**Kick-off: a small ball screw electric cylinder**

A contract laboratory runs its own sample-handling lines and repairs them itself. Its air cylinders stop only at their two ends, and it now needs trays to stop anywhere between. We are to develop a small ball screw electric cylinder with its motor built in. Plan for 800 a year.

**Work**
- 40 mm stroke, moving 3 kg along the axis in any attitude, at up to 20 mm/s.
- 55 N of thrust while moving, and 113 N briefly at standstill, pushing or pulling.
- Position commanded in steps of 0.01 mm or finer.
- 2 million strokes out and back between overhauls. It moves a third of the time and holds position for the rest.
- The machine's own slide carries side loads.

**Fit**
- The lines are built round the 20 mm square NEMA 8 frame. The bracket takes the front face, with a 13 mm centring hole and M2 screws on a 15.4 mm square.
- The load has an M5 fixing.
- Retracted, at most 140 mm long over everything. At most 26 mm high, loose cables apart.
- At most 180 g.

**Supply and signals**
- 24 V, and 3 W while holding. Drive electronics sit in the machine's cabinet.
- One signal near each end of the stroke, for 24 V NPN inputs. Technicians must be able to shift both switching points from outside.

**Surroundings and upkeep**
- Dry, clean rooms, 10 to 40 °C.
- The laboratory's technicians must be able to regrease the screw with hand tools, without opening the motor.

**Our side**
We are a precision machining shop. Parts run in small batches on general machines, with no moulding or pressing of our own, and one fitter builds each unit at a bench.

The designer's answer:

**What 3 kg and 20 mm leave us**

Lifting 3 kg takes 29 N, so 55 N leaves about 26 N for friction and acceleration. The hard case is 113 N at standstill. With the front face bolted down, that force runs through rod, piston, nut, screw, thrust bearings, motor cover, flange, barrel and cap. Every joint must hold it both ways.

A two-phase stepper holds position at rest and needs no encoder to count steps. A 20 mm motor with a 24 mm stack gives 0.02 N m at 0.5 A a phase, which is just 113 N at stall and leaves nothing for friction. Ours therefore has a 27 mm stack. Its rotor cores are 23 mm long together instead of 20, for 0.02 × 23 / 20 = 0.023 N m.

**Choices that the envelope settles**

| Choice | Alternative | Why it loses |
|---|---|---|
| Motor in line with the screw | Motor beside the barrel | Stacked, two 20 mm frames stand 40 mm high against a limit of 26; side by side, they leave the 20 mm square |
| Screw turns, nut slides | Nut inside a hollow rotor | A 10 mm nut in a 10.46 mm rotor leaves 0.23 mm a side for magnet and teeth |
| 1 mm lead | 2 mm lead | 0.023 × 2π × 0.9 / 0.002 = 65 N at stall; we need 113 |
| Preloaded angular contact pair | Ordinary motor bearings on a wave washer | The washer gives 5 N, so 113 N would shift the rotor |
| Keys on the piston | Flats along the rod | The rod would need a shaped bush instead of a stock round one |
| Magnetic switches in outside grooves | Switches inside the barrel | They cannot be shifted from outside |

**Thrust, from coil to stud**

- Stall: 0.023 × 2π × 0.9 / 0.001 = 130 N, which leaves 17 N for friction. At a coefficient of 0.2 the keys take 2 × 1.7 × 0.2 = 0.7 N. At full stroke each newton sideways on the stud puts 2.6 N on the guide ring and 3.6 N on the bush, and so costs 1.25 N. The other 16 N thus cover 16 / 1.25 = 13 N sideways.
- Moving: 55 N needs 0.0097 N m, about two fifths of the holding torque. 20 mm/s is 1,200 rpm.
- Screw: 4 mm, with a 3.3 mm root. With the rod out, about 44 mm stands free between shoulder and nut. As a cantilever it buckles at π² × 210,000 × 5.8 / (4 × 44²) ≈ 1,550 N.
- Nut: rated 392 N. (392 / 55)³ = 362 million turns, or 4.5 million double strokes of 80 turns.
- Thrust pair: two 3 × 10 × 4 bearings, each good for about 500 N along the axis, an estimate to confirm. A ring nut clamps the outer rings. The rotor shaft clamps the inner ones as a lock nut on the screw's M2.5 tail: 0.25 / (0.2 × 0.0025) = 500 N.
- Rod: 130 N on the 6.2 × 4.5 mm neck is 9 MPa.
- Each bolted joint has four M2 screws, at 33 N apiece.

**Stopping the nut from turning**

Two keys on the piston run in channels beside the 12 mm bore. The motor puts 1.7 N on each. The rod end has flats 7 mm across for holding against the load's nut. If a fitter forgets them, 3 N m puts about 26 MPa on the key flanks. The 0.06 mm play turns the nut by half a degree, worth 0.0013 mm of travel.

A bush in the cap and an acetal ring on the nut guide the rod. They are 61 mm apart retracted, but only 21 mm extended.

**A barrel that also holds switches**

The barrel is an extruded profile: undercut grooves come with it, and a year's barrels use only about 52 m before saw cuts. Each switch's set screw, at 0.05 N m, lifts it with 100 N against the groove's lips. The 3.4 mm mouth turns this into 50 / tan 31.8° = 81 N outward on each lip. The outer rib is 1.275 mm thick at its neck. With the front switch as set, I estimate 160 MPa there, against a guaranteed yield of 170, which is too close to pass on an estimate.

The motor's screws lie on the 15.4 mm square, where the barrel has corner reliefs. A separate flange therefore joins the two screw patterns. The reliefs give a tool a straight way to those screws.

**Pieces**

| Piece | Material | Process |
|---|---|---|
| Barrel | 6063-T6 | Extruded, sawn; ends milled, bore reamed, channels broached |
| Front cap, rear flange, motor rear cover | 6061-T6 | Milled from square bar |
| Motor front cover | 6061-T6 | Bearing seat, nose and boss turned in one chucking; then milled |
| Rod | Stainless 303 | Turned, ground, hard chromed |
| Rod end, bearing nut | Stainless 303 | Turned; flats milled, spanner holes drilled |
| Rotor shaft, spacer | Stainless 303 | Turned, ground |
| Piston | Brass C360 | Turned, keys milled from the solid |
| Guide ring | Acetal | Turned, slit |
| Two bumpers | NBR | Laser cut from sheet |
| Connector board | FR4 | Etched, routed |

Bought: wound stator, rotor cores and magnet, ball screw set, bearings, wave washer, rod bush, sensing magnets, switches, connector and fasteners.

**Heat**

Holding at full current costs 2 × 0.5² × 6.6 = 3.3 W. Over about 0.01 m² of surface at 10 W/m²K, that is some 33 K. In a 40 °C room the barrel passes 70 °C, while switches of this kind are usually limited to 60. The driver should therefore halve the current at rest. That leaves about 0.0115 N m, and holding 3 kg needs at most 29.4 × 0.001 / 2π = 0.0047.

**Cables**

Nothing electrical crosses a moving joint. Four 320 mm motor leads plug into a six-way connector in the rear cover's window. Two 500 mm switch cables run back along the grooves and climb out ahead of the motor, the rear one through a notch in the flange.

**Building and regreasing**

1. Thrust pair, ring nut and rear bumper go into the front cover; then screw, rotor, stator and rear cover.
2. Guide ring, then piston with rod and rod end, go on the nut.
3. Barrel and flange, already joined, slide over the piston. Four motor screws enter by scallops at the barrel's rear and are driven from the front.
4. The cap closes the front, and the switches slide in through its notches.

For regreasing, the technician unbolts the cylinder from bracket and load, takes off the cap and four motor screws, and slides the housing forward. The motor stays shut.

**Check against the brief**

The model still lacks one change called for below: the brake on the machine's slide.

- Stroke: met, 40 mm, with 0.5 mm to a bumper at each end.
- 3 kg in any attitude: met at rest under power, 29 N against about 65 at half current, with the load on its own slide; missed when power fails, as a load that can sink has no brake; moving, to be tested with the thrust below.
- 55 N at 20 mm/s: to be tested; torque at 1,200 rpm depends on the driver.
- 113 N at standstill: met by calculation; 130 N at stall leaves 17 N for friction, enough for the keys and 13 N sideways on the stud. The motor's torque and the friction in bush and guide ring are still to be measured.
- Command step: met, 0.005 mm.
- 2 million strokes: met for the ball screw by its rating; thrust bearings and wear of bush, keys and guide ring to be tested.
- Length: met, 128.8 mm. Height: met, 23.3 mm over the connector.
- Mass: about 167 g by estimate; to be weighed.
- Bracket and load fixings: met, with a 13 mm spigot, four M2 holes on a 15.4 mm square and an M5 stud.
- 24 V and 3 W holding: met at half current, 2 × 0.25² × 6.6 = 0.83 W; full current takes 3.3 W in cold coils and more as they warm.
- 40 °C room: missed for the switches if full current is held; to be tested with half current at rest.
- End signals: open until the rib's stress is worked out; as set, they come at 3.4 and 39 mm. Sliding the rear switch back 3.3 mm and the front one forward 0.8 mm brings them to the ends. The front screw then stands only 1.1 mm from the barrel's end, and the rear cable has only the flange's 6 mm notch to climb out; the rib and that bend are to be tested.
- Regreasing: met; the cap's and flange's eight screws take a long 1.5 mm hexagon driver, and the four that close the motor stay in.
- 800 a year: not shown yet. It needs no moulding or pressing of our own, and the barrel's profile comes from an extruder, but the machine hours and the one fitter's time per unit have to be worked out.

**Weak spots, accepted but for the first two**

- There is no brake. A vertical load can drive the screw back when power fails. This one can't stay, as 3 kg may come down on a hand: wherever the load can sink, the machine's slide needs a brake that closes without power, and the laboratory must agree to this before release. The brake's force, which must exceed the load's 29 N, and its place on the slide have to be worked out.
- A switch screw must never exceed 0.05 N m, yet technicians will tighten it. This stays open: before release the rib's stress must be worked out for the screwdriver's scatter and the foremost setting, and the grooves moved closer together for a thicker outer rib if it yields.
- Replacing a switch means unbolting the cylinder, since the bracket covers the cap's notches.
- There are no seals, so this is for clean rooms only.
- Without the outside slide, 3 kg carried sideways at the stud's tip at full stroke puts 29.4 × 55 / 21 = 77 N on the guide ring, and more if its centre lies further out.

design.py (build123d, millimetres) builds the pieces and their assembly, and ends with product, the parts list, where each made piece names the folder of its shop programs. Its other words: bodies: what moves as one, the first standing still; joins: how the copies of a body hold; joints: a tree, each at 0 in the pose drawn; flexible: thin and springy; couples: gears, screws, belts and cables; cables: drawn only; order: each copy with the way it comes from, and how far; show: about six seconds of the product at work; stands: false if it is held, hung or bolted down; mounted: what a wall, door or bench holds; yearly: how many are made in a year; spec: the ratings, loads, sizes and flows of such a product; drives: what moves each axis; tools: tool points with their payload; unit: two parts of one bought reducer or screw. Part 1 of 2:

FILE: design.py
"""NEMA 8 ball screw electric cylinder: 20 mm frame, 1 mm lead, 40 mm stroke, two magnetic limit switches.

The made pieces that lie on the cylinder's axis are built about it, with +z toward the rod end and +y up.
"""

import math

from build123d import *


# Frame, common to cap, barrel, flange and motor
FRAME = 20
CORNER_R = 2
EDGE = 0.2  # edge break
LEAD_IN = 0.3  # chamfer of bores and spigots
HOLE_PITCH = 15.4  # NEMA 8 hole square
TIE_HEIGHT = 8  # between the upper and lower screws that hold cap and flange to the barrel
STROKE = 40
SPARE = 0.5  # travel left to a bumper at each end
SLIP = 0.03  # clearance of a spigot in its bore

# M2 screws, ISO 4762
M2 = 2
M2_PITCH = 0.4
M2_CLEAR = 2.2
M2_MOUTH = 2.3  # countersink of a tapped hole
SCREW_L = 8
MOTOR_SCREW_L = 6
HEAD_D = 3.8
HEAD_H = 2
HEAD_KEY = 1.5
HEAD_KEY_DEEP = 1.1
HEAD_ROOM = 4

# Dowels, ISO 2338
DOWEL_D = 2  # m6, a snug fit in the barrel's H7 holes, and shut in by cap and flange
DOWEL_L = 5
DOWEL_FIT = 0.03  # loose in cap and flange
DOWEL_DEEP = 3  # in the barrel
DOWEL_ROOM_DEEP = 2.3
DOWEL_DRILL = 1.85
DOWEL_DRILL_PAST = 0.6
DOWEL_DROP = 8  # below the axis
DOWEL_PITCH = 7

# Barrel
BARREL_L = 65.5
BORE = 12
GROOVE_D = 4.15  # round groove for SMC D-M9 switches
GROOVE_MOUTH = 3.4
GROOVE_PITCH = 6.5
GROOVE_UP = 8.6
RIB_HALF = 6.2  # half the width of the top's flat and of the bottom, between the corner reliefs
RIB_SHOULDER = 0.4  # rounds out from the top's flat, for a rib that can be extruded and still lets the motor screws' key pass
WING_HALF = 5.7  # half the height of the sides between the corner reliefs
RELIEF_R = 1.5
WING_R = 1
CHANNEL_W = 2.5  # key channels
CHANNEL_SPAN = 15
CHANNEL_MOUTH = 3.8  # countersink that leads the keys in
REGISTER_D = 13  # centres the motor's nose on the bore
REGISTER_DEEP = 1.7
HEAD_WAY_D = 3.9  # scallop under each rib, by which a motor screw goes in and out
HEAD_WAY_L = 8.5
BARREL_TAP = 6.3
BARREL_DRILL = 7.5

# Front cap
CAP_T = 5
PILOT_D = 13
PILOT_H = 2
LIP_D = 8.5
SPIGOT_H = 2
NOTCH_W = 4.4
NOTCH_UP = 8.7
CAP_SINK = 2.5

# Rod bush, wrapped composite 8 x 10 x 8
BUSH_OD = 10
BUSH_L = 8

# Rear flange
FLANGE_T = 8
FLANGE_NOTCH_L = 6
FLANGE_NOTCH_W = 3.5
FLANGE_NOTCH_UP = 8.9
FLANGE_BORE = 13.4
MOTOR_SINK = 2.5
FLANGE_SINK = 4.7  # barrel screws, from behind
FLANGE_POCKET = 14.2  # opens their counterbores to the bore
REAR_TIE_PITCH = 15  # across; leaves 0.5 outside their counterbores
PASS_W = 3.2  # lets the keys through
PASS_SPAN = 15.6
PASS_R = 1
LUG_ROOM = 3.8  # takes a lug of the motor
LUG_ROOM_DEEP = 2.7
VENT_W = 1.2  # vent groove underneath
VENT_DEEP = 0.5

# Rod and rod end
ROD_D = 8
ROD_PLAY = 0.02  # f7 in the bush
CHROME = 0.01
ROD_GROUND = ROD_D - ROD_PLAY - 2 * CHROME  # before plating
ROD_OUT = 2.5  # beyond the front face, retracted
ROD_BORE = 4.5
ROD_THREAD = 7  # M7 x 0.5 into the piston
ROD_THREAD_L = 5  # seven turns of it engage, which bear more than its hollow neck
FINE_PITCH = 0.5
FINE_RELIEF = 0.9
ROD_TAP = 7
ROD_NECK = 6.2
COLLAR_L = 2
COLLAR_FLATS = 7
FLATS_TURN = 45
STUD_D = 5  # M5 x 0.8
STUD_PITCH = 0.8
STUD_L = 7.5
STUD_TIP = 0.7
STUD_RELIEF = 1.3
STUD_NECK = 3.8
STUD_PIP = 0.5  # centre mark in the tip
TAIL_L = 6  # M5 x 0.5 into the rod
TAIL_NECK = 4.2

# Piston with its two keys and spanner flats
PISTON_L = 12.4
PISTON_D = 11.7  # its front flange, which meets the bumper
PISTON_FLATS = 10
PISTON_WAIST = 9.4  # across the roots of the keys
PISTON_CORNER = 2.5
PISTON_TAIL = 9.2  # seats on the ball nut
PISTON_TAIL_L = 1.1
PISTON_PILOT = 1.5
PISTON_THREAD_L = 5.2
PISTON_RELIEF = 1.3
PISTON_RELIEF_D = 8.2
KEY_L = 6.1
KEY_SPAN = 14.7
KEY_PLAY = 0.06
KEY_ROOT = 1.2
KEY_LEAD = 0.6

# Sensing magnet, two half rings in a groove of the piston
MAGNET_D = 11.5
MAGNET_BORE = 9.7
MAGNET_L = 2.5
MAGNET_PLAY = 0.1  # bond line, on the diameter and the length

# Guide ring, a slit sleeve on the ball nut with a lip that the piston holds
GUIDE_L = 7
GUIDE_PLAY = 0.06
GUIDE_LIP = 1
GUIDE_LIP_D = 9.25
GUIDE_SLIT = 1.2  # takes up the acetal's growth when the motor warms the barrel

# Bumpers
BUMPER_OD = 11.6
BUMPER_ID = 8.4
REAR_BUMPER_OD = 10.6
REAR_BUMPER_ID = 5.6
BUMPER_T = 1

# Ball screw 4 x 1 with a threaded-nose nut
SCREW_D = 4
LEAD = 1
SCREW_ROOT = 3.3
BALL_D = 0.8
TRACK_R = 0.42
THREAD_L = 58
TIP_D = 3.2  # plain tip with flats, to hold the screw by
TIP_L = 3
TIP_FLATS = 2.5
SHOULDER_D = 4.8
SHOULDER_L = 1.5
SCREW_NECK_L = 0.8
JOURNAL_D = 3  # h5: it slides into the thrust pair and the rotor shaft
JOURNAL_L = 9.6
LOCK_D = 2.5  # M2.5, on which the rotor shaft is the lock nut
LOCK_PITCH = 0.45
LOCK_L = 4.7
LOCK_NECK = 1.9
LOCK_RELIEF = 0.7
NUT_D = 10
NUT_UNDER = 0.01  # g6
NUT_BODY = 10
NUT_NOSE = 5
NUT_THREAD = 8  # M8 x 0.75
NUT_PITCH = 0.75
NUT_BORE = 4.1
NUT_NECK = 6.8
NUT_FLATS = 9
NUT_FLATS_L = 2.5
DEFLECTOR_L = 4
DEFLECTOR_W = 2.4
DEFLECTOR_FLOOR = 2.6
DEFLECTOR_H = 2
DEFLECTOR_PLACES = [(-3.5, 90), (-6.5, 270)]  # along the nut, and round it

# Motor covers
COVER_T = 5
REAR_COVER_T = 5.5
NOSE_L = 9.5  # houses the thrust pair, and reaches through the flange into the barrel
NOSE_PLAY = 0.02
NOSE_ROOT = 13.2
NOSE_BORE = 11.2  # its mouth, and the relief of its thread
LUG_D = 3.5  # lugs that lengthen the four tapped holes and clock the motor
LUG_H = 2.5
BOSS_H = 1.2  # centres a cover in the stator's bore
FRONT_BOSS_ROOT = 11.6
REAR_BOSS_ROOT = 10.8
RECESS_FLATS = 17.1  # room for the end windings
RECESS_R = 1.5
FRONT_RECESS = 2.3
REAR_RECESS = 4.7
REAR_HOLE = 6
REAR_SINK_D = 3.8  # spot faces of the through screws
REAR_SINK = 0.5  # the two screws that share a tapped hole each engage 3, and leave 1.5 between them
WINDOW_W = 12.2  # under the connector
WINDOW_DEEP = REAR_RECESS  # the cover seats on the stack, clear of the board's back

# Thrust pair, angular contact bearings 723, 3 x 10 x 4, and their ring nut
BEARING_W = 4
RACE_D = 6.5
THRUST_OD = 10
THRUST_INNER_D = 5.2
THRUST_OUTER_BORE = 7.7
THRUST_BALL_D = 1.6
THRUST_FLOOR = 0.8  # floor of their seat, ahead of the stator
ABUTMENT_D = 8.2
RING_NUT_D = 11  # M11 x 0.5
RING_NUT_L = 2.3
RING_NUT_BORE = 5.4
RING_RECESS = 0.4  # it bears on the outer ring alone
RING_THREAD_L = 2.5
RING_HOLE_D = 1.2  # for a pin spanner
RING_HOLE_PITCH = 8

# Rear bearing 684, 4 x 9 x 4, with its spacer and wave washer
BEARING_OD = 9
INNER_RING_D = 5.6
SHIELD_D = 7.6
BEARING_BALL_D = 1.3
SPACER_L = 1.5
SPACER_BORE = 4.1
WAVE_OD = 8.8
WAVE_ID = 7
WAVE_T = 0.1
WAVE_H = 0.7  # squeezed from WAVE_FREE
WAVE_FREE = 1.1

# Through screws, JIS B 1111 M2 x 35
THROUGH_L = 35
PAN_D = 3.5
PAN_H = 1.3
CROSS_DEEP = 1

# Stator
STACK_L = 27  # 24 would stall at just 113 N, with nothing left for friction
PACKS = 18  # packs of laminations, with a seam between each two
SEAM = 0.12
MARK_W = 0.7  # index notch in each pack
MARK_DEEP = 0.2

# Stator poles
STATOR_BORE = 10.6
YOKE_FLATS = 16.8
POLES = 8
POLE_W = 1.6
POLE_TEETH = 5
SHOE_R = 6
SLOT_MOUTH = 1.1
TOOTH_DEEP = 0.3
TOOTH_GAP = 0.38

# Formers and coils
LINER = 0.2
FORMER_PLATE = 0.4
FORMER_H = 1.9
FORMER_RIM = 0.3
FORMER_BORE = 11.8
COIL_FROM = 6.25
COIL_TO = 8.05
COIL_T = 1.3

# Rotor
AIR_GAP = 0.07
ROTOR_D = STATOR_BORE - 2 * AIR_GAP
ROTOR_BOND = 0.025  # bond line of the cores on the shaft; it bears about 3 N m
ROTOR_TEETH = 50
CORE_L = 11.5
CORE_GAP = 0.5
ROTOR_MAGNET_D = 9
ROTOR_MAGNET_L = 2

# Rotor shaft, austenitic so that it does not short the rotor's magnet
SHAFT_D = 4
SHAFT_OVER = 0.003  # k5 for the rear bearing
SHAFT_COLLAR = 5.5
SHAFT_COLLAR_L = 2.3
SHAFT_PILOT = 1.9  # depth of the bore that centres it on the screw's journal
SHAFT_TAP = 7.3
SHAFT_DRILL = 8.7
SHAFT_KEY = 1.5  # hexagon socket in its rear end
SHAFT_KEY_DEEP = 2.2
SHAFT_KEY_DRILL = 1.55
SHAFT_KEY_ROOM = 3.6  # drilled depth, with room for the broach's chips

# Connector, JST ZH
WAYS = 6
WAY_PITCH = 1.5
SOCKET_W = 12
SOCKET_T = 3.7
SOCKET_H = 2.7
PLUG_H = 0.6
CAVITY = 1.1
TAB_W = 1.3
TAB_H = 1.5
TAB_UP = 0.4
TAB_DEEP = 0.6
LEAD_D = 0.95

# Inside of the connector
SHROUD_L = 4.2
SHROUD_BACK = 0.4  # its wall on the board
CHEEK_W = 0.7
TAIL_RUN = 1.8  # solder tails and the cheeks beside them
PIN_W = 0.5
PLUG_W = 9
PLUG_T = 2.5
PLUG_DEEP = 3.2
PLUG_PLAY = 0.1
POLAR_W = 0.7  # two ribs on the plug's back, so that it enters one way only
POLAR_H = 0.35
POLAR_PITCH = 6
CATCH_H = 0.3  # ridge on its front, ramped both ways, which clicks into the socket's wall
CATCH_L = 1.2
CATCH_W = 2
CATCH_DOWN = 1.6

# Connector board
BOARD_T = 0.8
BOARD_TOP = 12.6
BOARD_BORE = 11.2
BOARD_R = 0.5
POST_D = 2.8
POST_H = 1.95
PEG_D = 0.8
PEG_HOLE = 0.9
PEG_X, PEG_Y = 7, 1.3
COIL_PADS = [(-4.2, 5.2), (-6.2, 3.4), (6.2, 3.4), (4.2, 5.2)]  # B+, A+, B-, A-
WIRE_D = 0.15

# Limit switches, SMC D-M9N
SWITCH_D = 4
SWITCH_L = 22
SWITCH_TOP_W = 2.8
SWITCH_TOP = 2.6  # above its axis
SWITCH_FRONT = 5.2  # tip of the front switch behind the front face
SET_D = 2.5  # ISO 4766 M2.5 x 4
SET_PITCH = 0.45
SET_L = 4
SET_SLOT = 0.4
SET_SLOT_DEEP = 0.8
SET_TIP = 1.9
SET_BACK = 1.7
LAMP_BACK = 7.6
LAMP_L = 2.8
LAMP_W = 1.8
LAMP_T = 0.6
GATE_D = 0.8  # moulding mark in the tip
CABLE_D = 2.6

# Places along the axis, from the front face
AXIS_Z = FRAME / 2
Y_BARREL = CAP_T
Y_FLANGE = Y_BARREL + BARREL_L
Y_MOTOR = Y_FLANGE + FLANGE_T
Y_STACK = Y_MOTOR + COVER_T
Y_REAR = Y_STACK + STACK_L
Y_END = Y_REAR + REAR_COVER_T
Y_SHAFT = Y_STACK - THRUST_FLOOR
Y_SHOULDER = Y_SHAFT - 2 * BEARING_W
Y_RING_NUT = Y_SHOULDER - RING_NUT_L  # its front face
Y_PISTON = Y_RING_NUT - BUMPER_T - SPARE - NUT_BODY  # its rear face, retracted
Y_MAGNET = Y_PISTON - PISTON_TAIL_L - KEY_L - MAGNET_PLAY / 2  # its rear face
Y_ROD = Y_PISTON - PISTON_L + PISTON_PILOT
Y_ROTOR = Y_SHAFT + SHAFT_COLLAR_L + CORE_L + CORE_GAP / 2  # its middle
Y_REAR_BEARING = Y_ROTOR + CORE_GAP / 2 + CORE_L + SPACER_L
Y_BOARD = Y_REAR + SOCKET_T
ROD_L = Y_ROD + ROD_OUT
SHAFT_L = Y_REAR_BEARING + BEARING_W + LEAD_IN - Y_SHAFT
RING_NUT_TOP = Y_STACK - Y_RING_NUT  # start of the front cover's thread, above the stator's face
PIN_UP = SHROUD_BACK + (PLUG_T + PLUG_PLAY) / 2  # the connector's row of pins, above the board
REAR_SEAT = Y_REAR_BEARING + BEARING_W + WAVE_H - Y_REAR  # floor of the rear bearing's seat, below the cover's face

# Hole patterns
CORNER_HOLES = [(sx * HOLE_PITCH / 2, sy * HOLE_PITCH / 2) for sx, sy in ((-1, 1), (1, 1), (1, -1), (-1, -1))]
TIE_HOLES = [(x, math.copysign(TIE_HEIGHT / 2, y)) for x, y in CORNER_HOLES]
REAR_TIE_HOLES = [(math.copysign(REAR_TIE_PITCH / 2, x), y) for x, y in TIE_HOLES]
GROOVES = [(-GROOVE_PITCH / 2, GROOVE_UP), (GROOVE_PITCH / 2, GROOVE_UP)]
NOTCHES = [(x, NOTCH_UP) for x, _ in GROOVES]
FLANGE_NOTCHES = [(x, FLANGE_NOTCH_UP) for x, _ in GROOVES]
CAP_DOWEL = (0, -DOWEL_DROP)
FLANGE_DOWELS = [(-DOWEL_PITCH / 2, -DOWEL_DROP), (DOWEL_PITCH / 2, -DOWEL_DROP)]
CHANNEL_MOUTHS = [(-REGISTER_D / 2, 0), (REGISTER_D / 2, 0)]
RING_HOLES = [(-RING_HOLE_PITCH / 2, 0), (RING_HOLE_PITCH / 2, 0)]
POLAR_X = [-POLAR_PITCH / 2, POLAR_PITCH / 2]
WAY_X = [((WAYS - 1) / 2 - k) * WAY_PITCH for k in range(WAYS)]  # as on the JST S6B-ZR-SM4A: way 1 is on the right, seen from the rod
PEGS = [(-PEG_X, PEG_Y), (PEG_X, PEG_Y)]
LIVE_WAYS = [5, 3, 2, 0]  # B+, A+, B-, A-

# A set screw stands on the groove's floor and lifts its switch against the groove's lips.
# It is tightened to 0.05 N m, the low end of SMC's range.
LIP_UP = GROOVE_UP + math.sqrt(GROOVE_D**2 - GROOVE_MOUTH**2) / 2
SWITCH_UP = LIP_UP - math.sqrt(SWITCH_D**2 - GROOVE_MOUTH**2) / 2
SET_UP = GROOVE_UP - math.sqrt(GROOVE_D**2 - SET_TIP**2) / 2 + SET_L

LOW = (Align.CENTER, Align.CENTER, Align.MIN)
HIGH = (Align.CENTER, Align.CENTER, Align.MAX)


def half_section(points):
    """Sketch of a turned outline, from (diameter, z) points."""
    with BuildSketch(Plane.XZ) as section:
        with BuildLine():
            Polyline([(d / 2, z) for d, z in points], close=True)
        make_face()
    return section.sketch


def ring_outline(inside, outside, length, edge):
    """Turned outline of a ring on z = 0 with its four edges broken."""
    return [(inside + 2 * edge, 0), (outside - 2 * edge, 0), (outside, edge), (outside, length - edge),
            (outside - 2 * edge, length), (inside + 2 * edge, length), (inside, length - edge), (inside, edge)]


def bore_outline(d, length, edge):
    """Turned outline of a bore on z = 0 with a lead-in at both ends."""
    return [(0, 0), (d + 2 * edge, 0), (d, edge), (d, length - edge), (d + 2 * edge, length), (0, length)]


def frame_square():
    with BuildSketch() as square:
        RectangleRounded(FRAME, FRAME, CORNER_R)
    return square.sketch


def switch_notches(z, places, width):
    """The two U notches in line with the barrel's grooves."""
    with BuildSketch(Plane.XY.offset(z)) as notches:
        with Locations(places):
            Circle(width / 2)
            Rectangle(width, width, align=(Align.CENTER, Align.MIN))
    return notches.sketch


def octagon(flats):
    with BuildSketch() as shape:
        RegularPolygon(flats / 2, POLES, major_radius=False, rotation=180 / POLES)
    return shape.sketch


def winding_recess(boss_root):
    """The room for the end windings in a motor cover, round its bearing boss."""
    with BuildSketch() as recess:
        add(octagon(RECESS_FLATS))
        fillet(recess.vertices(), RECESS_R)
        Circle(boss_root / 2, mode=Mode.SUBTRACT)
    return recess.sketch


def barrel_section():
    """The outside of the extruded profile: four corner reliefs and two switch grooves."""
    with BuildSketch() as section:
        Rectangle(2 * (RIB_HALF + RIB_SHOULDER), FRAME / 2, align=(Align.CENTER, Align.MIN))
        Rectangle(2 * RIB_HALF, FRAME / 2, align=(Align.CENTER, Align.MAX))
        Rectangle(FRAME, 2 * WING_HALF)
        fillet([v for v in section.vertices() if max(abs(v.X), abs(v.Y)) < FRAME / 2], RELIEF_R)
        corners = section.vertices()
        fillet(corners.group_by(Axis.X)[0] + corners.group_by(Axis.X)[-1] + corners.group_by(Axis.Y)[0], WING_R)
        fillet(section.vertices().group_by(Axis.Y)[-1], RIB_SHOULDER)
        with Locations(GROOVES):
            Circle(GROOVE_D / 2, mode=Mode.SUBTRACT)
            Rectangle(GROOVE_MOUTH, GROOVE_D, align=(Align.CENTER, Align.MIN), mode=Mode.SUBTRACT)
    return section.sketch


def make_barrel():
    with BuildPart() as barrel:
        extrude(barrel_section(), BARREL_L)
        Box(CHANNEL_SPAN, CHANNEL_W, BARREL_L, align=LOW, mode=Mode.SUBTRACT)
        bore = [(0, 0), (REGISTER_D + 2 * EDGE, 0), (REGISTER_D, EDGE), (REGISTER_D, REGISTER_DEEP), (BORE + 2 * LEAD_IN, REGISTER_DEEP),
                (BORE, REGISTER_DEEP + LEAD_IN), (BORE, BARREL_L - LEAD_IN), (BORE + 2 * LEAD_IN, BARREL_L), (0, BARREL_L)]
        revolve(half_section(bore), Axis.Z, mode=Mode.SUBTRACT)
        with Locations(CHANNEL_MOUTHS):
            Cone(CHANNEL_MOUTH / 2, 0, CHANNEL_MOUTH / 2, align=LOW, mode=Mode.SUBTRACT)
        with Locations(CORNER_HOLES):
            Cylinder(HEAD_WAY_D / 2, HEAD_WAY_L, align=LOW, mode=Mode.SUBTRACT)
        front, rear = Plane.XY.offset(BARREL_L), Plane(origin=(0, 0, 0), x_dir=(-1, 0, 0), z_dir=(0, 0, -1))
        for end, screws, dowels in ((front, TIE_HOLES, [CAP_DOWEL]), (rear, REAR_TIE_HOLES, FLANGE_DOWELS)):
            with Locations(end):
                with Locations(screws):
                    CounterSinkHole(M2 / 2, M2_MOUTH / 2, BARREL_TAP, 90)
                    Hole((M2 - M2_PITCH) / 2, BARREL_DRILL)
                with Locations(dowels):
                    CounterSinkHole(DOWEL_D / 2, M2_MOUTH / 2, DOWEL_DEEP, 90)
                    Hole(DOWEL_DRILL / 2, DOWEL_DEEP + DOWEL_DRILL_PAST)
    return barrel.part


def make_front_cap():
    top = CAP_T + PILOT_H
    spigot = BORE - SLIP
    with BuildPart() as cap:
        extrude(frame_square(), CAP_T)
        extrude(switch_notches(0, NOTCHES, NOTCH_W), CAP_T, mode=Mode.SUBTRACT)
        chamfer(cap.edges().group_by(Axis.Z)[0] + cap.edges().group_by(Axis.Z)[-1], EDGE)
        hub = [(0, -SPIGOT_H), (spigot - 2 * LEAD_IN, -SPIGOT_H), (spigot, LEAD_IN - SPIGOT_H), (spigot, 0), (PILOT_D, CAP_T),
               (PILOT_D, top - LEAD_IN), (PILOT_D - 2 * LEAD_IN, top), (0, top)]
        revolve(half_section(hub), Axis.Z)
        seat = [(0, -SPIGOT_H), (BUSH_OD + 2 * LEAD_IN, -SPIGOT_H), (BUSH_OD, LEAD_IN - SPIGOT_H), (BUSH_OD, BUSH_L - SPIGOT_H),
                (LIP_D, BUSH_L - SPIGOT_H), (LIP_D, top), (0, top)]
        revolve(half_section(seat), Axis.Z, mode=Mode.SUBTRACT)
        with Locations(Plane.XY.offset(CAP_T)):
            with Locations(CORNER_HOLES):  # mounting holes, M2 on the NEMA 8 square
                CounterSinkHole(M2 / 2, M2_MOUTH / 2, CAP_T, 90)
            with Locations(TIE_HOLES):
                CounterBoreHole(M2_CLEAR / 2, HEAD_ROOM / 2, CAP_SINK, CAP_T)
        with Locations(CAP_DOWEL):
            Cylinder((DOWEL_D + DOWEL_FIT) / 2, DOWEL_ROOM_DEEP, align=LOW, mode=Mode.SUBTRACT)
            Cylinder(DOWEL_DRILL / 2, DOWEL_ROOM_DEEP + DOWEL_DRILL_PAST, align=LOW, mode=Mode.SUBTRACT)
    return cap.part


def make_rear_flange():
    with BuildPart() as flange:
        extrude(frame_square(), FLANGE_T)
        extrude(switch_notches(FLANGE_T, FLANGE_NOTCHES, FLANGE_NOTCH_W), -FLANGE_NOTCH_L, mode=Mode.SUBTRACT)
        chamfer(flange.edges().group_by(Axis.Z)[0] + flange.edges().group_by(Axis.Z)[-1], EDGE)
        bore = [(0, 0), (FLANGE_POCKET + 2 * LEAD_IN, 0), (FLANGE_POCKET, LEAD_IN), (FLANGE_POCKET, FLANGE_SINK),
                (FLANGE_BORE, FLANGE_SINK), (FLANGE_BORE, FLANGE_T), (0, FLANGE_T)]
        revolve(half_section(bore), Axis.Z, mode=Mode.SUBTRACT)
        with BuildSketch():
            RectangleRounded(PASS_SPAN, PASS_W, PASS_R)
        extrude(amount=FLANGE_T, mode=Mode.SUBTRACT)
        with Locations(Plane.XY.offset(FLANGE_T)):
            with Locations(CORNER_HOLES):  # motor screws
                CounterBoreHole(M2_CLEAR / 2, HEAD_ROOM / 2, MOTOR_SINK, FLANGE_T)
            with Locations(FLANGE_DOWELS):
                CounterSinkHole((DOWEL_D + DOWEL_FIT) / 2, M2_MOUTH / 2, DOWEL_ROOM_DEEP, 90)
                Hole(DOWEL_DRILL / 2, DOWEL_ROOM_DEEP + DOWEL_DRILL_PAST)
            Box(VENT_W, FRAME / 2, VENT_DEEP, align=(Align.CENTER, Align.MAX, Align.MAX), mode=Mode.SUBTRACT)
        with Locations(REAR_TIE_HOLES):  # barrel screws
            Cylinder(M2_CLEAR / 2, FLANGE_T, align=LOW, mode=Mode.SUBTRACT)
            Cylinder(HEAD_ROOM / 2, FLANGE_SINK, align=LOW, mode=Mode.SUBTRACT)
        with Locations(CORNER_HOLES):  # the motor's lugs
            Cylinder(LUG_ROOM / 2, LUG_ROOM_DEEP, align=LOW, mode=Mode.SUBTRACT)
    return flange.part


def make_rod():
    outside, neck = ROD_GROUND, ROD_NECK
    outline = [(ROD_BORE, -ROD_THREAD_L), (neck, -ROD_THREAD_L), (ROD_THREAD, (ROD_THREAD - neck) / 2 - ROD_THREAD_L),
               (ROD_THREAD, -FINE_RELIEF), (neck, -FINE_RELIEF), (neck, 0), (outside - 2 * EDGE, 0), (outside, EDGE),
               (outside, ROD_L - LEAD_IN), (outside - 2 * LEAD_IN, ROD_L), (STUD_D + 2 * EDGE, ROD_L), (STUD_D, ROD_L - EDGE),
               (STUD_D, ROD_L - ROD_TAP), (ROD_BORE, ROD_L - ROD_TAP)]
    with BuildPart() as rod:
        revolve(half_section(outline), Axis.Z)
    return rod.part


def make_rod_end():
    tip, collar = COLLAR_L + STUD_L, ROD_GROUND
    outline = [(0, -TAIL_L), (TAIL_NECK, -TAIL_L), (STUD_D, (STUD_D - TAIL_NECK) / 2 - TAIL_L), (STUD_D, -FINE_RELIEF),
               (TAIL_NECK, -FINE_RELIEF), (TAIL_NECK, 0), (collar, 0), (collar, COLLAR_L - EDGE), (collar - 2 * EDGE, COLLAR_L),
               (STUD_NECK, COLLAR_L), (STUD_NECK, COLLAR_L + STUD_RELIEF), (STUD_D, COLLAR_L + STUD_RELIEF),
               (STUD_D, tip - STUD_TIP), (STUD_D - 2 * STUD_TIP, tip), (STUD_PIP, tip), (0, tip - STUD_PIP / 2)]
    with BuildPart() as end:
        revolve(half_section(outline), Axis.Z)
        Box(FRAME, COLLAR_FLATS, 2 * tip, mode=Mode.INTERSECT)
    return end.part


def make_piston():
    keys_end, pilot, relief_end = PISTON_TAIL_L + KEY_L, PISTON_L - PISTON_PILOT, PISTON_THREAD_L + PISTON_RELIEF
    seat, flange = MAGNET_BORE - MAGNET_PLAY, keys_end + MAGNET_L + MAGNET_PLAY
    outside = [(PISTON_TAIL, 0), (PISTON_TAIL, PISTON_TAIL_L), (KEY_SPAN, PISTON_TAIL_L), (KEY_SPAN, keys_end - KEY_LEAD), (KEY_SPAN - 2 * KEY_LEAD, keys_end),
               (seat, keys_end), (seat, flange), (PISTON_D, flange), (PISTON_D, PISTON_L - EDGE), (PISTON_D - 2 * EDGE, PISTON_L)]
    inside = [(ROD_D + 2 * EDGE, PISTON_L), (ROD_D, PISTON_L - EDGE), (ROD_D, pilot), (ROD_THREAD, pilot), (ROD_THREAD, relief_end),
              (PISTON_RELIEF_D, relief_end), (PISTON_RELIEF_D, PISTON_THREAD_L), (NUT_THREAD, PISTON_THREAD_L), (NUT_THREAD, 0)]
    with BuildPart() as piston:
        revolve(half_section(outside + inside), Axis.Z)
        with BuildSketch(Plane.XY.offset(PISTON_TAIL_L)) as relief:  # leaves the keys and the spanner flats
            Circle(FRAME / 2)
            RectangleRounded(PISTON_WAIST, PISTON_FLATS, PISTON_CORNER, mode=Mode.SUBTRACT)
            Rectangle(FRAME, CHANNEL_W - KEY_PLAY, mode=Mode.SUBTRACT)
            fillet([v for v in relief.vertices() if abs(v.X) < BORE / 2 and abs(v.Y) < CHANNEL_W / 2], KEY_ROOT)
        extrude(amount=KEY_L, mode=Mode.SUBTRACT)
    return piston.part


def make_guide_ring():
    """z = 0 lies on the ball nut's shoulder."""
    outside = BORE - GUIDE_PLAY
    outline = [(NUT_D + 2 * EDGE, -GUIDE_L), (outside - 2 * EDGE, -GUIDE_L), (outside, EDGE - GUIDE_L), (outside, GUIDE_LIP - LEAD_IN),
               (outside - 2 * LEAD_IN, GUIDE_LIP), (GUIDE_LIP_D, GUIDE_LIP), (GUIDE_LIP_D, 0), (NUT_D, 0), (NUT_D, EDGE - GUIDE_L)]
    with BuildPart() as ring:
        revolve(half_section(outline), Axis.Z)
        with Locations((0, 0, -GUIDE_L)):
            Box(BORE, GUIDE_SLIT, GUIDE_L + GUIDE_LIP, align=(Align.MIN, Align.CENTER, Align.MIN), mode=Mode.SUBTRACT)
    return ring.part


def make_sensing_magnet():
    with BuildPart() as magnet:
        revolve(half_section(ring_outline(MAGNET_BORE, MAGNET_D, MAGNET_L, EDGE / 2)), Axis.Z, 180)
    return magnet.part


def rubber_ring(outside, inside):
    with BuildPart() as ring:
        with BuildSketch():
            Circle(outside / 2)
            Circle(inside / 2, mode=Mode.SUBTRACT)
        extrude(amount=BUMPER_T)
    return ring.part


def make_bumper():
    return rubber_ring(BUMPER_OD, BUMPER_ID)


def make_rear_bumper():
    return rubber_ring(REAR_BUMPER_OD, REAR_BUMPER_ID)


def make_rod_bush():
    with BuildPart() as bush:
        revolve(half_section(ring_outline(ROD_D, BUSH_OD, BUSH_L, EDGE)), Axis.Z)
        Box(EDGE, BUSH_OD, BUSH_L, align=(Align.CENTER, Align.MIN, Align.MIN), mode=Mode.SUBTRACT)  # its butt joint
    return bush.part


def make_ball_screw():
    """z = 0 is the shoulder that bears on the thrust pair."""
    start, edge, lock, tail = SHOULDER_L + SCREW_NECK_L, (SCREW_D - SCREW_ROOT) / 2, -JOURNAL_L - LOCK_RELIEF, -JOURNAL_L - LOCK_L
    end = start + THREAD_L
    outline = [(0, tail), (LOCK_NECK, tail), (LOCK_D, tail + (LOCK_D - LOCK_NECK) / 2), (LOCK_D, lock), (LOCK_NECK, lock), (LOCK_NECK, -JOURNAL_L),
               (JOURNAL_D - 2 * EDGE, -JOURNAL_L), (JOURNAL_D, EDGE - JOURNAL_L), (JOURNAL_D, 0), (SHOULDER_D, 0), (SHOULDER_D, SHOULDER_L),
               (SCREW_ROOT, SHOULDER_L), (SCREW_ROOT, start), (SCREW_D, start + edge), (SCREW_D, end - edge), (TIP_D, end), (TIP_D, end + TIP_L), (0, end + TIP_L)]
    with BuildPart() as screw:
        revolve(half_section(outline), Axis.Z)
        with Locations([(side * (TIP_FLATS + TIP_D) / 2, 0, end) for side in (-1, 1)]):
            Box(TIP_D, TIP_D, TIP_L, align=LOW, mode=Mode.SUBTRACT)
        with BuildSketch(Plane.XZ):
            with Locations((SCREW_ROOT / 2 + TRACK_R, 0)):
                Circle(TRACK_R)
        with BuildLine():
            Helix(LEAD, LEAD, SCREW_ROOT / 2 + TRACK_R)
        turn = sweep(is_frenet=True, mode=Mode.PRIVATE)  # one turn of the ball track
        with Locations([(0, 0, start + k * LEAD) for k in range(THREAD_L // LEAD + 1)]):
            add(turn, mode=Mode.SUBTRACT)
    return screw.part


def deflector_seat(z, turn):
    """The floor of a deflector's window in the nut."""
    out = Vector(1, 0, 0).rotate(Axis.Z, turn)
    return Plane(origin=out * DEFLECTOR_FLOOR + Vector(0, 0, z), x_dir=(0, 0, 1), z_dir=out)


def make_ball_nut():
    """Its two circuits of 0.8 mm balls stay undrawn"""
    body = NUT_D - NUT_UNDER
    outline = [(NUT_BORE, -NUT_BODY), (body - 2 * EDGE, -NUT_BODY), (body, EDGE - NUT_BODY), (body, -EDGE), (body - 2 * EDGE, 0), (NUT_NECK, 0),
               (NUT_NECK, NUT_PITCH), (NUT_THREAD, NUT_PITCH), (NUT_THREAD, NUT_NOSE - LEAD_IN), (NUT_THREAD - 2 * LEAD_IN, NUT_NOSE), (NUT_BORE, NUT_NOSE)]
    with BuildPart() as nut:
        revolve(half_section(outline), Axis.Z)
        with Locations([(side * (NUT_FLATS + NUT_D) / 2, 0, -NUT_BODY) for side in (-1, 1)]):  # spanner flats
            Box(NUT_D, NUT_D, NUT_FLATS_L, align=LOW, mode=Mode.SUBTRACT)
        with BuildSketch(*[deflector_seat(*place) for place in DEFLECTOR_PLACES]):
            SlotOverall(DEFLECTOR_L, DEFLECTOR_W)
        extrude(amount=NUT_D / 2, mode=Mode.SUBTRACT)
    return nut.part


def make_deflector():
    with BuildPart() as deflector:
        with BuildSketch():
            SlotOverall(DEFLECTOR_L, DEFLECTOR_W)
        extrude(amount=DEFLECTOR_H)
        with BuildSketch():  # return track, which lifts the balls over one crest of the screw
            SlotOverall(DEFLECTOR_W, BALL_D, rotation=45)
        extrude(amount=BALL_D / 2, mode=Mode.SUBTRACT)
    return deflector.part


def make_motor_front_cover():
    top, step = COVER_T + NOSE_L, COVER_T + LUG_H
    boss, nose = STATOR_BORE - SLIP, REGISTER_D - NOSE_PLAY
    thread_end = RING_NUT_TOP - RING_THREAD_L
    seat_top = thread_end - FINE_RELIEF
    with BuildPart() as cover:
        extrude(frame_square(), COVER_T)
        extrude(winding_recess(FRONT_BOSS_ROOT), FRONT_RECESS, mode=Mode.SUBTRACT)
        with Locations([(x, y, COVER_T) for x, y in CORNER_HOLES]):
            Cylinder(LUG_D / 2, LUG_H, align=LOW)
        chamfer(cover.edges().group_by(Axis.Z)[-1], EDGE)
        hub = [(0, -BOSS_H), (boss - 2 * EDGE, -BOSS_H), (boss, EDGE - BOSS_H), (boss, COVER_T), (NOSE_ROOT, COVER_T), (NOSE_ROOT, step),
               (nose, step), (nose, top - LEAD_IN), (nose - 2 * LEAD_IN, top), (0, top)]
        revolve(half_section(hub), Axis.Z)
        seat = [(0, -BOSS_H), (ABUTMENT_D, -BOSS_H), (ABUTMENT_D, THRUST_FLOOR), (THRUST_OD, THRUST_FLOOR), (THRUST_OD, seat_top - EDGE),
                (THRUST_OD + 2 * EDGE, seat_top), (NOSE_BORE, seat_top), (NOSE_BORE, thread_end), (RING_NUT_D, thread_end), (RING_NUT_D, RING_NUT_TOP),
                (NOSE_BORE, RING_NUT_TOP), (NOSE_BORE, top - EDGE), (NOSE_BORE + 2 * EDGE, top), (0, top)]
        revolve(half_section(seat), Axis.Z, mode=Mode.SUBTRACT)
        with Locations([(x, y, step) for x, y in CORNER_HOLES]):  # tapped through: motor screws from the front, through screws from behind
            CounterSinkHole(M2 / 2, M2_MOUTH / 2, step, 90)
    return cover.part


def make_motor_rear_cover():
    boss = STATOR_BORE - SLIP
    with BuildPart() as cover:
        extrude(frame_square(), -REAR_COVER_T)
        chamfer(cover.edges().group_by(Axis.Z)[0], EDGE)
        extrude(winding_recess(REAR_BOSS_ROOT), -REAR_RECESS, mode=Mode.SUBTRACT)
        with BuildSketch():  # window for the board's neck and the socket
            with Locations((0, REAR_BOSS_ROOT / 2)):
                Rectangle(WINDOW_W, FRAME / 2, align=(Align.CENTER, Align.MIN))
        extrude(amount=-WINDOW_DEEP, mode=Mode.SUBTRACT)
        revolve(half_section([(0, 0), (boss, 0), (boss, BOSS_H - EDGE), (boss - 2 * EDGE, BOSS_H), (0, BOSS_H)]), Axis.Z)
        seat = [(0, BOSS_H), (BEARING_OD + 2 * EDGE, BOSS_H), (BEARING_OD, BOSS_H - EDGE), (BEARING_OD, -REAR_SEAT), (REAR_HOLE, -REAR_SEAT),
                (REAR_HOLE, -REAR_COVER_T), (0, -REAR_COVER_T)]
        revolve(half_section(seat), Axis.Z, mode=Mode.SUBTRACT)
        with Locations(Plane(origin=(0, 0, -REAR_COVER_T), z_dir=(0, 0, -1))):
            with Locations(CORNER_HOLES):
                CounterBoreHole(M2_CLEAR / 2, REAR_SINK_D / 2, REAR_SINK, REAR_COVER_T)
    return cover.part


def make_bearing_nut():
    with BuildPart() as nut:
        Cylinder(RING_NUT_D / 2, RING_NUT_L, align=LOW)
        chamfer(nut.edges().filter_by(GeomType.CIRCLE), EDGE)
        Hole(RING_NUT_BORE / 2)
        Cylinder(ABUTMENT_D / 2, RING_RECESS, align=LOW, mode=Mode.SUBTRACT)
        with Locations(RING_HOLES):
            Hole(RING_HOLE_D / 2)
    return nut.part


def make_rotor_shaft():
    """z = 0 is the face that clamps the thrust pair's inner rings."""
    shaft, core, room = SHAFT_D + SHAFT_OVER, LOCK_D - LOCK_PITCH, SHAFT_KEY_ROOM - SHAFT_L
    outline = [(0, -SHAFT_DRILL), (core, -SHAFT_DRILL), (core, -SHAFT_TAP), (LOCK_D, -SHAFT_TAP), (LOCK_D, -SHAFT_PILOT), (JOURNAL_D, -SHAFT_PILOT),
               (JOURNAL_D, -EDGE), (JOURNAL_D + 2 * EDGE, 0), (SHAFT_COLLAR - 2 * EDGE, 0), (SHAFT_COLLAR, -EDGE), (SHAFT_COLLAR, -SHAFT_COLLAR_L),
               (shaft, -SHAFT_COLLAR_L), (shaft, LEAD_IN - SHAFT_L), (shaft - 2 * LEAD_IN, -SHAFT_L),
               (SHAFT_KEY_DRILL + 2 * LEAD_IN, -SHAFT_L), (SHAFT_KEY_DRILL, LEAD_IN - SHAFT_L), (SHAFT_KEY_DRILL, room), (0, room)]
    with BuildPart() as rotor_shaft:
        revolve(half_section(outline), Axis.Z)
        with BuildSketch(Plane.XY.offset(-SHAFT_L)):
            RegularPolygon(SHAFT_KEY / 2, 6, major_radius=False)
        extrude(amount=SHAFT_KEY_DEEP, mode=Mode.SUBTRACT)
    return rotor_shaft.part


def make_rotor_spacer():
    with BuildPart() as spacer:
        Cylinder(SHAFT_COLLAR / 2, SPACER_L, align=LOW)
        Hole(SPACER_BORE / 2)
    return spacer.part


def inner_ring(bore, outside, ball):
    with BuildPart() as ring:
        revolve(half_section(ring_outline(bore, outside, BEARING_W, EDGE / 2)), Axis.Z)
        with Locations((0, 0, BEARING_W / 2)):  # raceway
            Torus(RACE_D / 2, (ball + SLIP) / 2, mode=Mode.SUBTRACT)
    return ring.part


def make_thrust_inner():
    return inner_ring(JOURNAL_D, THRUST_INNER_D, THRUST_BALL_D)


def make_thrust_outer():
    with BuildPart() as ring:
        revolve(half_section(ring_outline(THRUST_OUTER_BORE, THRUST_OD, BEARING_W, EDGE / 2)), Axis.Z)
        with Locations((0, 0, BEARING_W / 2)):  # the row of balls is one ring with it, and both shoulders are alike
            Torus(RACE_D / 2, THRUST_BALL_D / 2)
    return ring.part


def make_bearing_inner():
    return inner_ring(SHAFT_D, INNER_RING_D, BEARING_BALL_D)


def make_bearing_outer():
    with BuildPart() as ring:
        revolve(half_section(ring_outline(INNER_RING_D + EDGE / 2, BEARING_OD, BEARING_W, EDGE / 2)), Axis.Z)
        with Locations((0, 0, 0), (0, 0, BEARING_W)):  # the shields lie below the ring's faces
            Cylinder(SHIELD_D / 2, 2 * EDGE, mode=Mode.SUBTRACT)
        with Locations((0, 0, BEARING_W / 2)):  # the row of balls is one ring with it
            Torus(RACE_D / 2, BEARING_BALL_D / 2)
    return ring.part


def make_wave_washer():
    wave = (WAVE_H - WAVE_T) / 2
    turns = [math.radians(a) for a in range(0, 360, 10)]
    rims = [Edge.make_spline([(d / 2 * math.cos(a), d / 2 * math.sin(a), wave + wave * math.cos(3 * a)) for a in turns], periodic=True) for d in (WAVE_ID, WAVE_OD)]
    with BuildPart() as washer:
        extrude(Face.make_surface_from_curves(*rims), WAVE_T, dir=(0, 0, 1))
    return washer.part


def winding_slots(wall):
    """The eight slots between the stator's poles, less a wall all round."""
    with BuildSketch() as slots:
        add(octagon(YOKE_FLATS - 2 * wall))
        Circle(SHOE_R + wall, mode=Mode.SUBTRACT)
        with PolarLocations(0, POLES // 2, angular_range=180):
            Rectangle(FRAME, POLE_W + 2 * wall, mode=Mode.SUBTRACT)
        with PolarLocations(SHOE_R, POLES, 180 / POLES):
            Rectangle(2, SLOT_MOUTH)
    return slots.sketch


def make_stator_stack():
    pack = STACK_L / PACKS
    with BuildPart() as stack:
        extrude(frame_square(), STACK_L)
        with BuildSketch(*[Plane.XY.offset(k * pack - SEAM / 2) for k in range(1, PACKS)]):
            Rectangle(FRAME + 1, FRAME + 1)
            RectangleRounded(FRAME - 2 * SEAM, FRAME - 2 * SEAM, CORNER_R - SEAM, mode=Mode.SUBTRACT)
        extrude(amount=SEAM, mode=Mode.SUBTRACT)
        with Locations([(0, FRAME / 2, (k + 0.5) * pack) for k in range(PACKS)]):
            Box(MARK_W, 2 * MARK_DEEP, pack / 2, mode=Mode.SUBTRACT)
        revolve(half_section(bore_outline(STATOR_BORE, STACK_L, EDGE)), Axis.Z, mode=Mode.SUBTRACT)
        with BuildSketch():
            add(winding_slots(0))
            for gap in range(1, POLE_TEETH):
                with PolarLocations(STATOR_BORE / 2, POLES, (gap - POLE_TEETH / 2) * 360 / ROTOR_TEETH):
                    Rectangle(2 * TOOTH_DEEP, TOOTH_GAP)
            with Locations(CORNER_HOLES):
                Circle(M2_CLEAR / 2)
        extrude(amount=STACK_L, mode=Mode.SUBTRACT)
    return stack.part


def make_front_former():
    """Stands on the stack's end face; its liners reach halfway down the slots."""
    with BuildPart() as former:
        with BuildSketch():  # plate over the poles
            add(octagon(YOKE_FLATS))
            Circle(FORMER_BORE / 2, mode=Mode.SUBTRACT)
        extrude(amount=FORMER_H)
        with BuildSketch(Plane.XY.offset(FORMER_PLATE)):  # troughs for the end windings
            add(octagon(YOKE_FLATS - 2 * FORMER_RIM))
            Circle(SHOE_R + LINER, mode=Mode.SUBTRACT)
        extrude(amount=FORMER_H, mode=Mode.SUBTRACT)
        with BuildSketch():
            add(winding_slots(0))
            Circle(SHOE_R, mode=Mode.SUBTRACT)
        extrude(amount=-STACK_L / 2)
        extrude(winding_slots(LINER), STACK_L, both=True, mode=Mode.SUBTRACT)
    return former.part


def make_rear_former():
    with BuildPart() as former:
        add(make_front_former())
        with Locations(PEGS):  # posts and pegs for the board
            with Locations((0, 0, SOCKET_T)):
                Cylinder(POST_D / 2, POST_H, align=HIGH)
                Cylinder(PEG_D / 2, BOARD_T, align=LOW)
    return former.part


def make_coil():
    """Wound round the pole that points to +x."""
    long, wide = STACK_L + 2 * FORMER_PLATE, POLE_W + 2 * LINER
    with BuildPart() as coil:
        with BuildSketch(Plane.YZ.offset(COIL_FROM)):
            RectangleRounded(wide + 2 * COIL_T, long + 2 * COIL_T, COIL_T)
            Rectangle(wide, long, mode=Mode.SUBTRACT)
        extrude(amount=COIL_TO - COIL_FROM)
    return coil.part


def make_rotor_core():
    with BuildPart() as core:
        revolve(half_section(ring_outline(SHAFT_D + ROTOR_BOND, ROTOR_D, CORE_L, EDGE)), Axis.Z)
        with BuildSketch():
            with PolarLocations(ROTOR_D / 2, ROTOR_TEETH):
                Rectangle(2 * TOOTH_DEEP, TOOTH_GAP)
        extrude(amount=CORE_L, mode=Mode.SUBTRACT)
        Cylinder(ROTOR_MAGNET_D / 2, (ROTOR_MAGNET_L - CORE_GAP) / 2, align=LOW, mode=Mode.SUBTRACT)
    return core.part


def make_rotor_magnet():
    with BuildPart() as magnet:
        Cylinder(ROTOR_MAGNET_D / 2, ROTOR_MAGNET_L)
        Hole(SHAFT_D / 2 + EDGE / 2)
    return magnet.part

def make_connector_board():
    with BuildPart() as board:
        with BuildSketch() as outline:
            add(octagon(YOKE_FLATS))
            Rectangle(SOCKET_W, BOARD_TOP, align=(Align.CENTER, Align.MIN))
            Circle(BOARD_BORE / 2, mode=Mode.SUBTRACT)
            Rectangle(FRAME, FRAME, align=(Align.CENTER, Align.MAX), mode=Mode.SUBTRACT)
            fillet(outline.vertices(), BOARD_R)
        extrude(amount=BOARD_T)
        with Locations(PEGS):
            Hole(PEG_HOLE / 2)
    return board.part


def plug_catch(z):
    """Section of the plug's ridge, which stands on z; y = 0 lies on the socket's mouth."""
    with BuildSketch(Plane.YZ) as catch:
        Polygon((-CATCH_DOWN - CATCH_L / 2, z), (CATCH_L / 2 - CATCH_DOWN, z), (-CATCH_DOWN, z + CATCH_H), align=None)
    return catch.sketch


def make_motor_socket():
    """Six-way side-entry socket for surface mounting; z = 0 lies on the board, y = 0 on its mouth."""
    down, pin = (Align.CENTER, Align.MAX, Align.MIN), (Align.CENTER, Align.MIN, Align.CENTER)
    with BuildPart() as socket:
        Box(SOCKET_W, SHROUD_L, SOCKET_T, align=down)
        with Locations([(side * (SOCKET_W - CHEEK_W) / 2, -SHROUD_L, 0) for side in (-1, 1)]):
            Box(CHEEK_W, TAIL_RUN, SOCKET_T, align=down)
        with Locations((0, 0, SHROUD_BACK)):
            Box(PLUG_W + PLUG_PLAY, PLUG_DEEP, PLUG_T + PLUG_PLAY, align=down, mode=Mode.SUBTRACT)
        with Locations([(x, 0, 0) for x in POLAR_X]):  # slots for the plug's ribs
            Box(POLAR_W + PLUG_PLAY, PLUG_DEEP, SHROUD_BACK, align=down, mode=Mode.SUBTRACT)
        extrude(plug_catch(PIN_UP + PLUG_T / 2), (CATCH_W + PLUG_PLAY) / 2, both=True, mode=Mode.SUBTRACT)
        with Locations([(side * SOCKET_W / 2, TAB_UP - SOCKET_H, SOCKET_T) for side in (-1, 1)]):  # windows of the side tabs
            Box(2 * TAB_W, TAB_H, 2 * TAB_DEEP, align=pin, mode=Mode.SUBTRACT)
        with Locations([(side * (SOCKET_W - TAB_W) / 2, TAB_UP + TAB_H - SOCKET_H, SOCKET_T) for side in (-1, 1)]):
            Box(TAB_W - 2 * EDGE, TAB_H - 2 * EDGE, TAB_DEEP, align=(Align.CENTER, Align.MAX, Align.MAX))
        with Locations([(x, -PLUG_DEEP, PIN_UP) for x in WAY_X]):  # pins
            Box(PIN_W, PLUG_DEEP - PIN_W, PIN_W, align=pin)
        with Locations([(x, -SHROUD_L, 0) for x in WAY_X]):  # solder tails
            Box(PIN_W, TAIL_RUN, PIN_W, align=down)
    return socket.part


def make_motor_plug():
    """Has the socket's origin."""
    up, down = (Align.CENTER, Align.MIN, Align.CENTER), (Align.CENTER, Align.MAX, Align.CENTER)
    with BuildPart() as plug:
        Box(SOCKET_W, PLUG_H, SOCKET_T, align=(Align.CENTER, Align.MIN, Align.MIN))
        with Locations((0, 0, PIN_UP)):
            Box(PLUG_W, PLUG_DEEP, PLUG_T, align=down)
        with Locations([(x, 0, PIN_UP - (PLUG_T + POLAR_H) / 2) for x in POLAR_X]):
            Box(POLAR_W, PLUG_DEEP, POLAR_H, align=down)
        extrude(plug_catch(PIN_UP + PLUG_T / 2), CATCH_W / 2, both=True)
        with Locations([(x, 0, PIN_UP) for x in WAY_X]):
            Box(CAVITY, PLUG_H, CAVITY, align=up, mode=Mode.SUBTRACT)
        with Locations([(x, -PLUG_DEEP, PIN_UP) for x in WAY_X]):  # contacts
            Box(PIN_W, PLUG_DEEP - PIN_W, PIN_W, align=up, mode=Mode.SUBTRACT)
    return plug.part


def make_switch():
    """z = 0 is its tip; the cable leaves at the other end."""
    with BuildPart() as switch:
        with BuildSketch() as section:
            Circle(SWITCH_D / 2)
            Rectangle(SWITCH_TOP_W, SWITCH_TOP, align=(Align.CENTER, Align.MIN))
            fillet(section.vertices().group_by(Axis.Y)[-1], EDGE)
        extrude(amount=-SWITCH_L)
        with Locations((0, 0, -SET_BACK)):
            Cylinder(SET_D / 2, 3 * SWITCH_TOP, rotation=(90, 0, 0), mode=Mode.SUBTRACT)
        with Locations((0, SWITCH_TOP, -LAMP_BACK)):
            Box(LAMP_W, 2 * LAMP_T, LAMP_L, mode=Mode.SUBTRACT)
        Cylinder(GATE_D / 2, EDGE, mode=Mode.SUBTRACT)
    return switch.part


def make_switch_lamp():
    with BuildPart() as lamp:
        with Locations((0, SWITCH_TOP - LAMP_T, -LAMP_BACK)):
            Box(LAMP_W, LAMP_T - EDGE / 2, LAMP_L, align=(Align.CENTER, Align.MIN, Align.CENTER))
    return lamp.part


def make_set_screw():
    edge = (SET_D - SET_TIP) / 2
    with BuildPart() as screw:
        revolve(half_section([(0, 0), (SET_D, 0), (SET_D, edge - SET_L), (SET_TIP, -SET_L), (0, -SET_L)]), Axis.Z)
        Box(SET_D, SET_SLOT, SET_SLOT_DEEP, align=HIGH, mode=Mode.SUBTRACT)
    return screw.part


def make_socket_screw(length=SCREW_L):
    outline = [(0, HEAD_H), (HEAD_D - 2 * EDGE, HEAD_H), (HEAD_D, HEAD_H - EDGE), (HEAD_D, 0), (M2, 0), (M2, EDGE - length), (M2 - 2 * EDGE, -length), (0, -length)]
    with BuildPart() as screw:
        revolve(half_section(outline), Axis.Z)
        with BuildSketch(Plane.XY.offset(HEAD_H)):
            RegularPolygon(HEAD_KEY / 2, 6, major_radius=False)
        extrude(amount=-HEAD_KEY_DEEP, mode=Mode.SUBTRACT)
    return screw.part


def make_through_screw():
    outline = [(0, PAN_H), (PAN_D, PAN_H), (PAN_D, 0), (M2, 0), (M2, EDGE - THROUGH_L), (M2 - 2 * EDGE, -THROUGH_L), (0, -THROUGH_L)]
    with BuildPart() as screw:
        revolve(half_section(outline), Axis.Z)
        fillet(screw.edges().filter_by(GeomType.CIRCLE).sort_by(Axis.Z)[-1], PAN_H / 2)
        with BuildSketch(Plane.XY.offset(PAN_H)):  # cross recess
            Rectangle(M2, M2 / 4)
            Rectangle(M2 / 4, M2)
        extrude(amount=-CROSS_DEEP, mode=Mode.SUBTRACT)
    return screw.part


def make_dowel():
    with BuildPart() as dowel:
        Cylinder(DOWEL_D / 2, DOWEL_L, align=LOW)
        chamfer(dowel.edges().filter_by(GeomType.CIRCLE), DOWEL_D / 10)
    return dowel.part


def forward(y, x=0, up=0, turn=0):
    """Places a piece at y with its +z toward the rod end."""
    return Pos(x, y, AXIS_Z + up) * Rot(90, 0, 0) * Rot(0, 0, turn)


def backward(y, x=0, up=0, turn=0):
    """Places a piece at y with its +z toward the motor's rear."""
    return forward(y, x, up) * Rot(0, 180, 0) * Rot(0, 0, turn)


SWITCH_PLACES = [(SWITCH_FRONT + k * STROKE, x) for k, (x, _) in enumerate(GROOVES)]
THRUST_PLACES = [Y_SHOULDER + BEARING_W, Y_SHAFT]

if __name__ == "__main__":
    socket_screw, motor_screw, through_screw, set_screw = make_socket_screw(), make_socket_screw(MOTOR_SCREW_L), make_through_screw(), make_set_screw()
    thrust_inner, thrust_outer, core, coil, dowel = make_thrust_inner(), make_thrust_outer(), make_rotor_core(), make_coil(), make_dowel()
    switch, lamp, magnet, deflector = make_switch(), make_switch_lamp(), make_sensing_magnet(), make_deflector()
    assembly = Compound(children=[
        forward(Y_FLANGE) * make_barrel(),  # Barrel-1
        forward(Y_BARREL) * make_front_cap(),  # Front cap-1
        forward(Y_MOTOR) * make_rear_flange(),  # Rear flange-1
        forward(Y_BARREL + SPIGOT_H) * make_rod_bush(),  # Rod bush-1
        forward(Y_BARREL + SPIGOT_H + BUMPER_T) * make_bumper(),  # Bumper-1
        forward(Y_RING_NUT) * make_rear_bumper(),  # Rear bumper-1
        *[forward(CAP_SINK, x, up) * socket_screw for x, up in TIE_HOLES],  # Cap screw
        *[backward(Y_MOTOR - FLANGE_SINK, x, up) * socket_screw for x, up in REAR_TIE_HOLES],  # Barrel screw
        *[forward(Y_FLANGE + MOTOR_SINK, x, up) * motor_screw for x, up in CORNER_HOLES],  # Motor screw
        forward(Y_BARREL + DOWEL_DEEP, *CAP_DOWEL) * dowel,  # Dowel-1
        *[backward(Y_FLANGE - DOWEL_DEEP, x, up) * dowel for x, up in FLANGE_DOWELS],  # Dowel
        forward(Y_ROD) * make_rod(),  # Rod-1
        forward(-ROD_OUT, turn=FLATS_TURN) * make_rod_end(),  # Rod end-1
        forward(Y_PISTON) * make_piston(),  # Piston-1
        forward(Y_PISTON) * make_guide_ring(),  # Guide ring-1
        *[forward(Y_MAGNET, turn=a) * magnet for a in (0, 180)],  # Sensing magnet
        forward(Y_PISTON) * make_ball_nut(),  # Ball nut-1
        *[forward(Y_PISTON) * deflector_seat(*place).location * deflector for place in DEFLECTOR_PLACES],  # Deflector
        forward(Y_SHOULDER) * make_ball_screw(),  # Ball screw-1
        forward(Y_STACK) * make_motor_front_cover(),  # Motor front cover-1
        forward(Y_REAR) * make_motor_rear_cover(),  # Motor rear cover-1
        forward(Y_SHOULDER) * make_bearing_nut(),  # Bearing nut-1
        *[forward(y) * thrust_inner for y in THRUST_PLACES],  # Thrust inner ring
        *[forward(y) * thrust_outer for y in THRUST_PLACES],  # Thrust outer ring
        forward(Y_REAR_BEARING + BEARING_W) * make_bearing_inner(),  # Bearing inner ring-1
        forward(Y_REAR_BEARING + BEARING_W) * make_bearing_outer(),  # Bearing outer ring-1
        forward(Y_REAR + REAR_SEAT) * make_wave_washer(),  # Wave washer-1
        forward(Y_SHAFT) * make_rotor_shaft(),  # Rotor shaft-1
        forward(Y_REAR_BEARING) * make_rotor_spacer(),  # Rotor spacer-1
        forward(Y_ROTOR - CORE_GAP / 2) * core,  # Rotor core-1
        backward(Y_ROTOR + CORE_GAP / 2, turn=180 / ROTOR_TEETH) * core,  # Rotor core-2
        forward(Y_ROTOR) * make_rotor_magnet(),  # Rotor magnet-1
        forward(Y_REAR) * make_stator_stack(),  # Stator stack-1
        forward(Y_STACK) * make_front_former(),  # Front former-1
        backward(Y_REAR) * make_rear_former(),  # Rear former-1
        *[forward(Y_STACK + STACK_L / 2, turn=k * 360 / POLES) * coil for k in range(POLES)],  # Coil
        *[backward(Y_END - REAR_SINK, x, up) * through_screw for x, up in CORNER_HOLES],  # Through screw
        forward(Y_BOARD + BOARD_T) * make_connector_board(),  # Connector board-1
        forward(Y_BOARD, up=FRAME / 2 + SOCKET_H) * make_motor_socket(),  # Motor socket-1
        forward(Y_BOARD, up=FRAME / 2 + SOCKET_H) * make_motor_plug(),  # Motor plug-1
        *[forward(y, x, SWITCH_UP) * switch for y, x in SWITCH_PLACES],  # Limit switch
        *[forward(y, x, SWITCH_UP) * lamp for y, x in SWITCH_PLACES],  # Switch lamp
        *[Pos(x, y + SET_BACK, AXIS_Z + SET_UP) * set_screw for y, x in SWITCH_PLACES],  # Switch screw
    ])


def copies(name, count):
    return [f"{name}-{k + 1}" for k in range(count)]


def thread(male, d, pitch, start, end):
    return {"male": male, "d": d, "pitch": pitch, "from": list(start), "to": list(end)}


def axial_thread(male, d, pitch, start, end):
    return thread(male, d, pitch, (0, 0, start), (0, 0, end))


def made(folder, material, finish, *threads):
    return {"folder": folder, "material": material, "finish": finish, **({"threads": list(threads)} if threads else {})}


def bought(name, material, finish, grams, *threads):
    return {"bought": name, "material": material, "finish": finish, "grams": grams, **({"threads": list(threads)} if threads else {})}


def cable(d, finish, points):
    """A cable through (point, direction) pairs on the frame."""
    return {"d": d, "finish": finish, "through": [["frame", list(point), list(way)] for point, way in points]}


def from_front(names, travel):
    return {"put": names, "from": FRONT, "travel": travel}


def from_rear(names, travel):
    return {"put": names, "from": REAR, "travel": travel}


FRONT, REAR, UP, DOWN = [0, -1, 0], [0, 1, 0], [0, 0, 1], [0, 0, -1]
BALL_SCREW_SET = "ball screw and nut 4 x 1, thread 58 long, nut 10 x 15 with M8 x 0.75 nose, 392 N"
THRUST_SET = "angular contact ball bearing 723, 3 x 10 x 4, 25 deg, of a pair matched face to face with light preload"
STATOR_SET = "wound stator of a NEMA 8 hybrid stepper motor, 20 x 27, 1.8 deg, 0.5 A, 6.6 ohm, 0.023 N m"
ROTOR_SET = f"rotor of a NEMA 8 hybrid stepper motor, {ROTOR_D:.2f} x {2 * CORE_L + CORE_GAP}, {ROTOR_TEETH} teeth"
SWITCH_SET = "SMC D-M9N magnetic switch, NPN, 5 to 24 V DC, 40 mA, with 0.5 m cable"
SILVER, BLACK, CREAM = "#d3d6de anodised aluminium", "#45454e anodised aluminium", "#e6e8dc plastic"
SWITCH_Z = AXIS_Z + SWITCH_UP
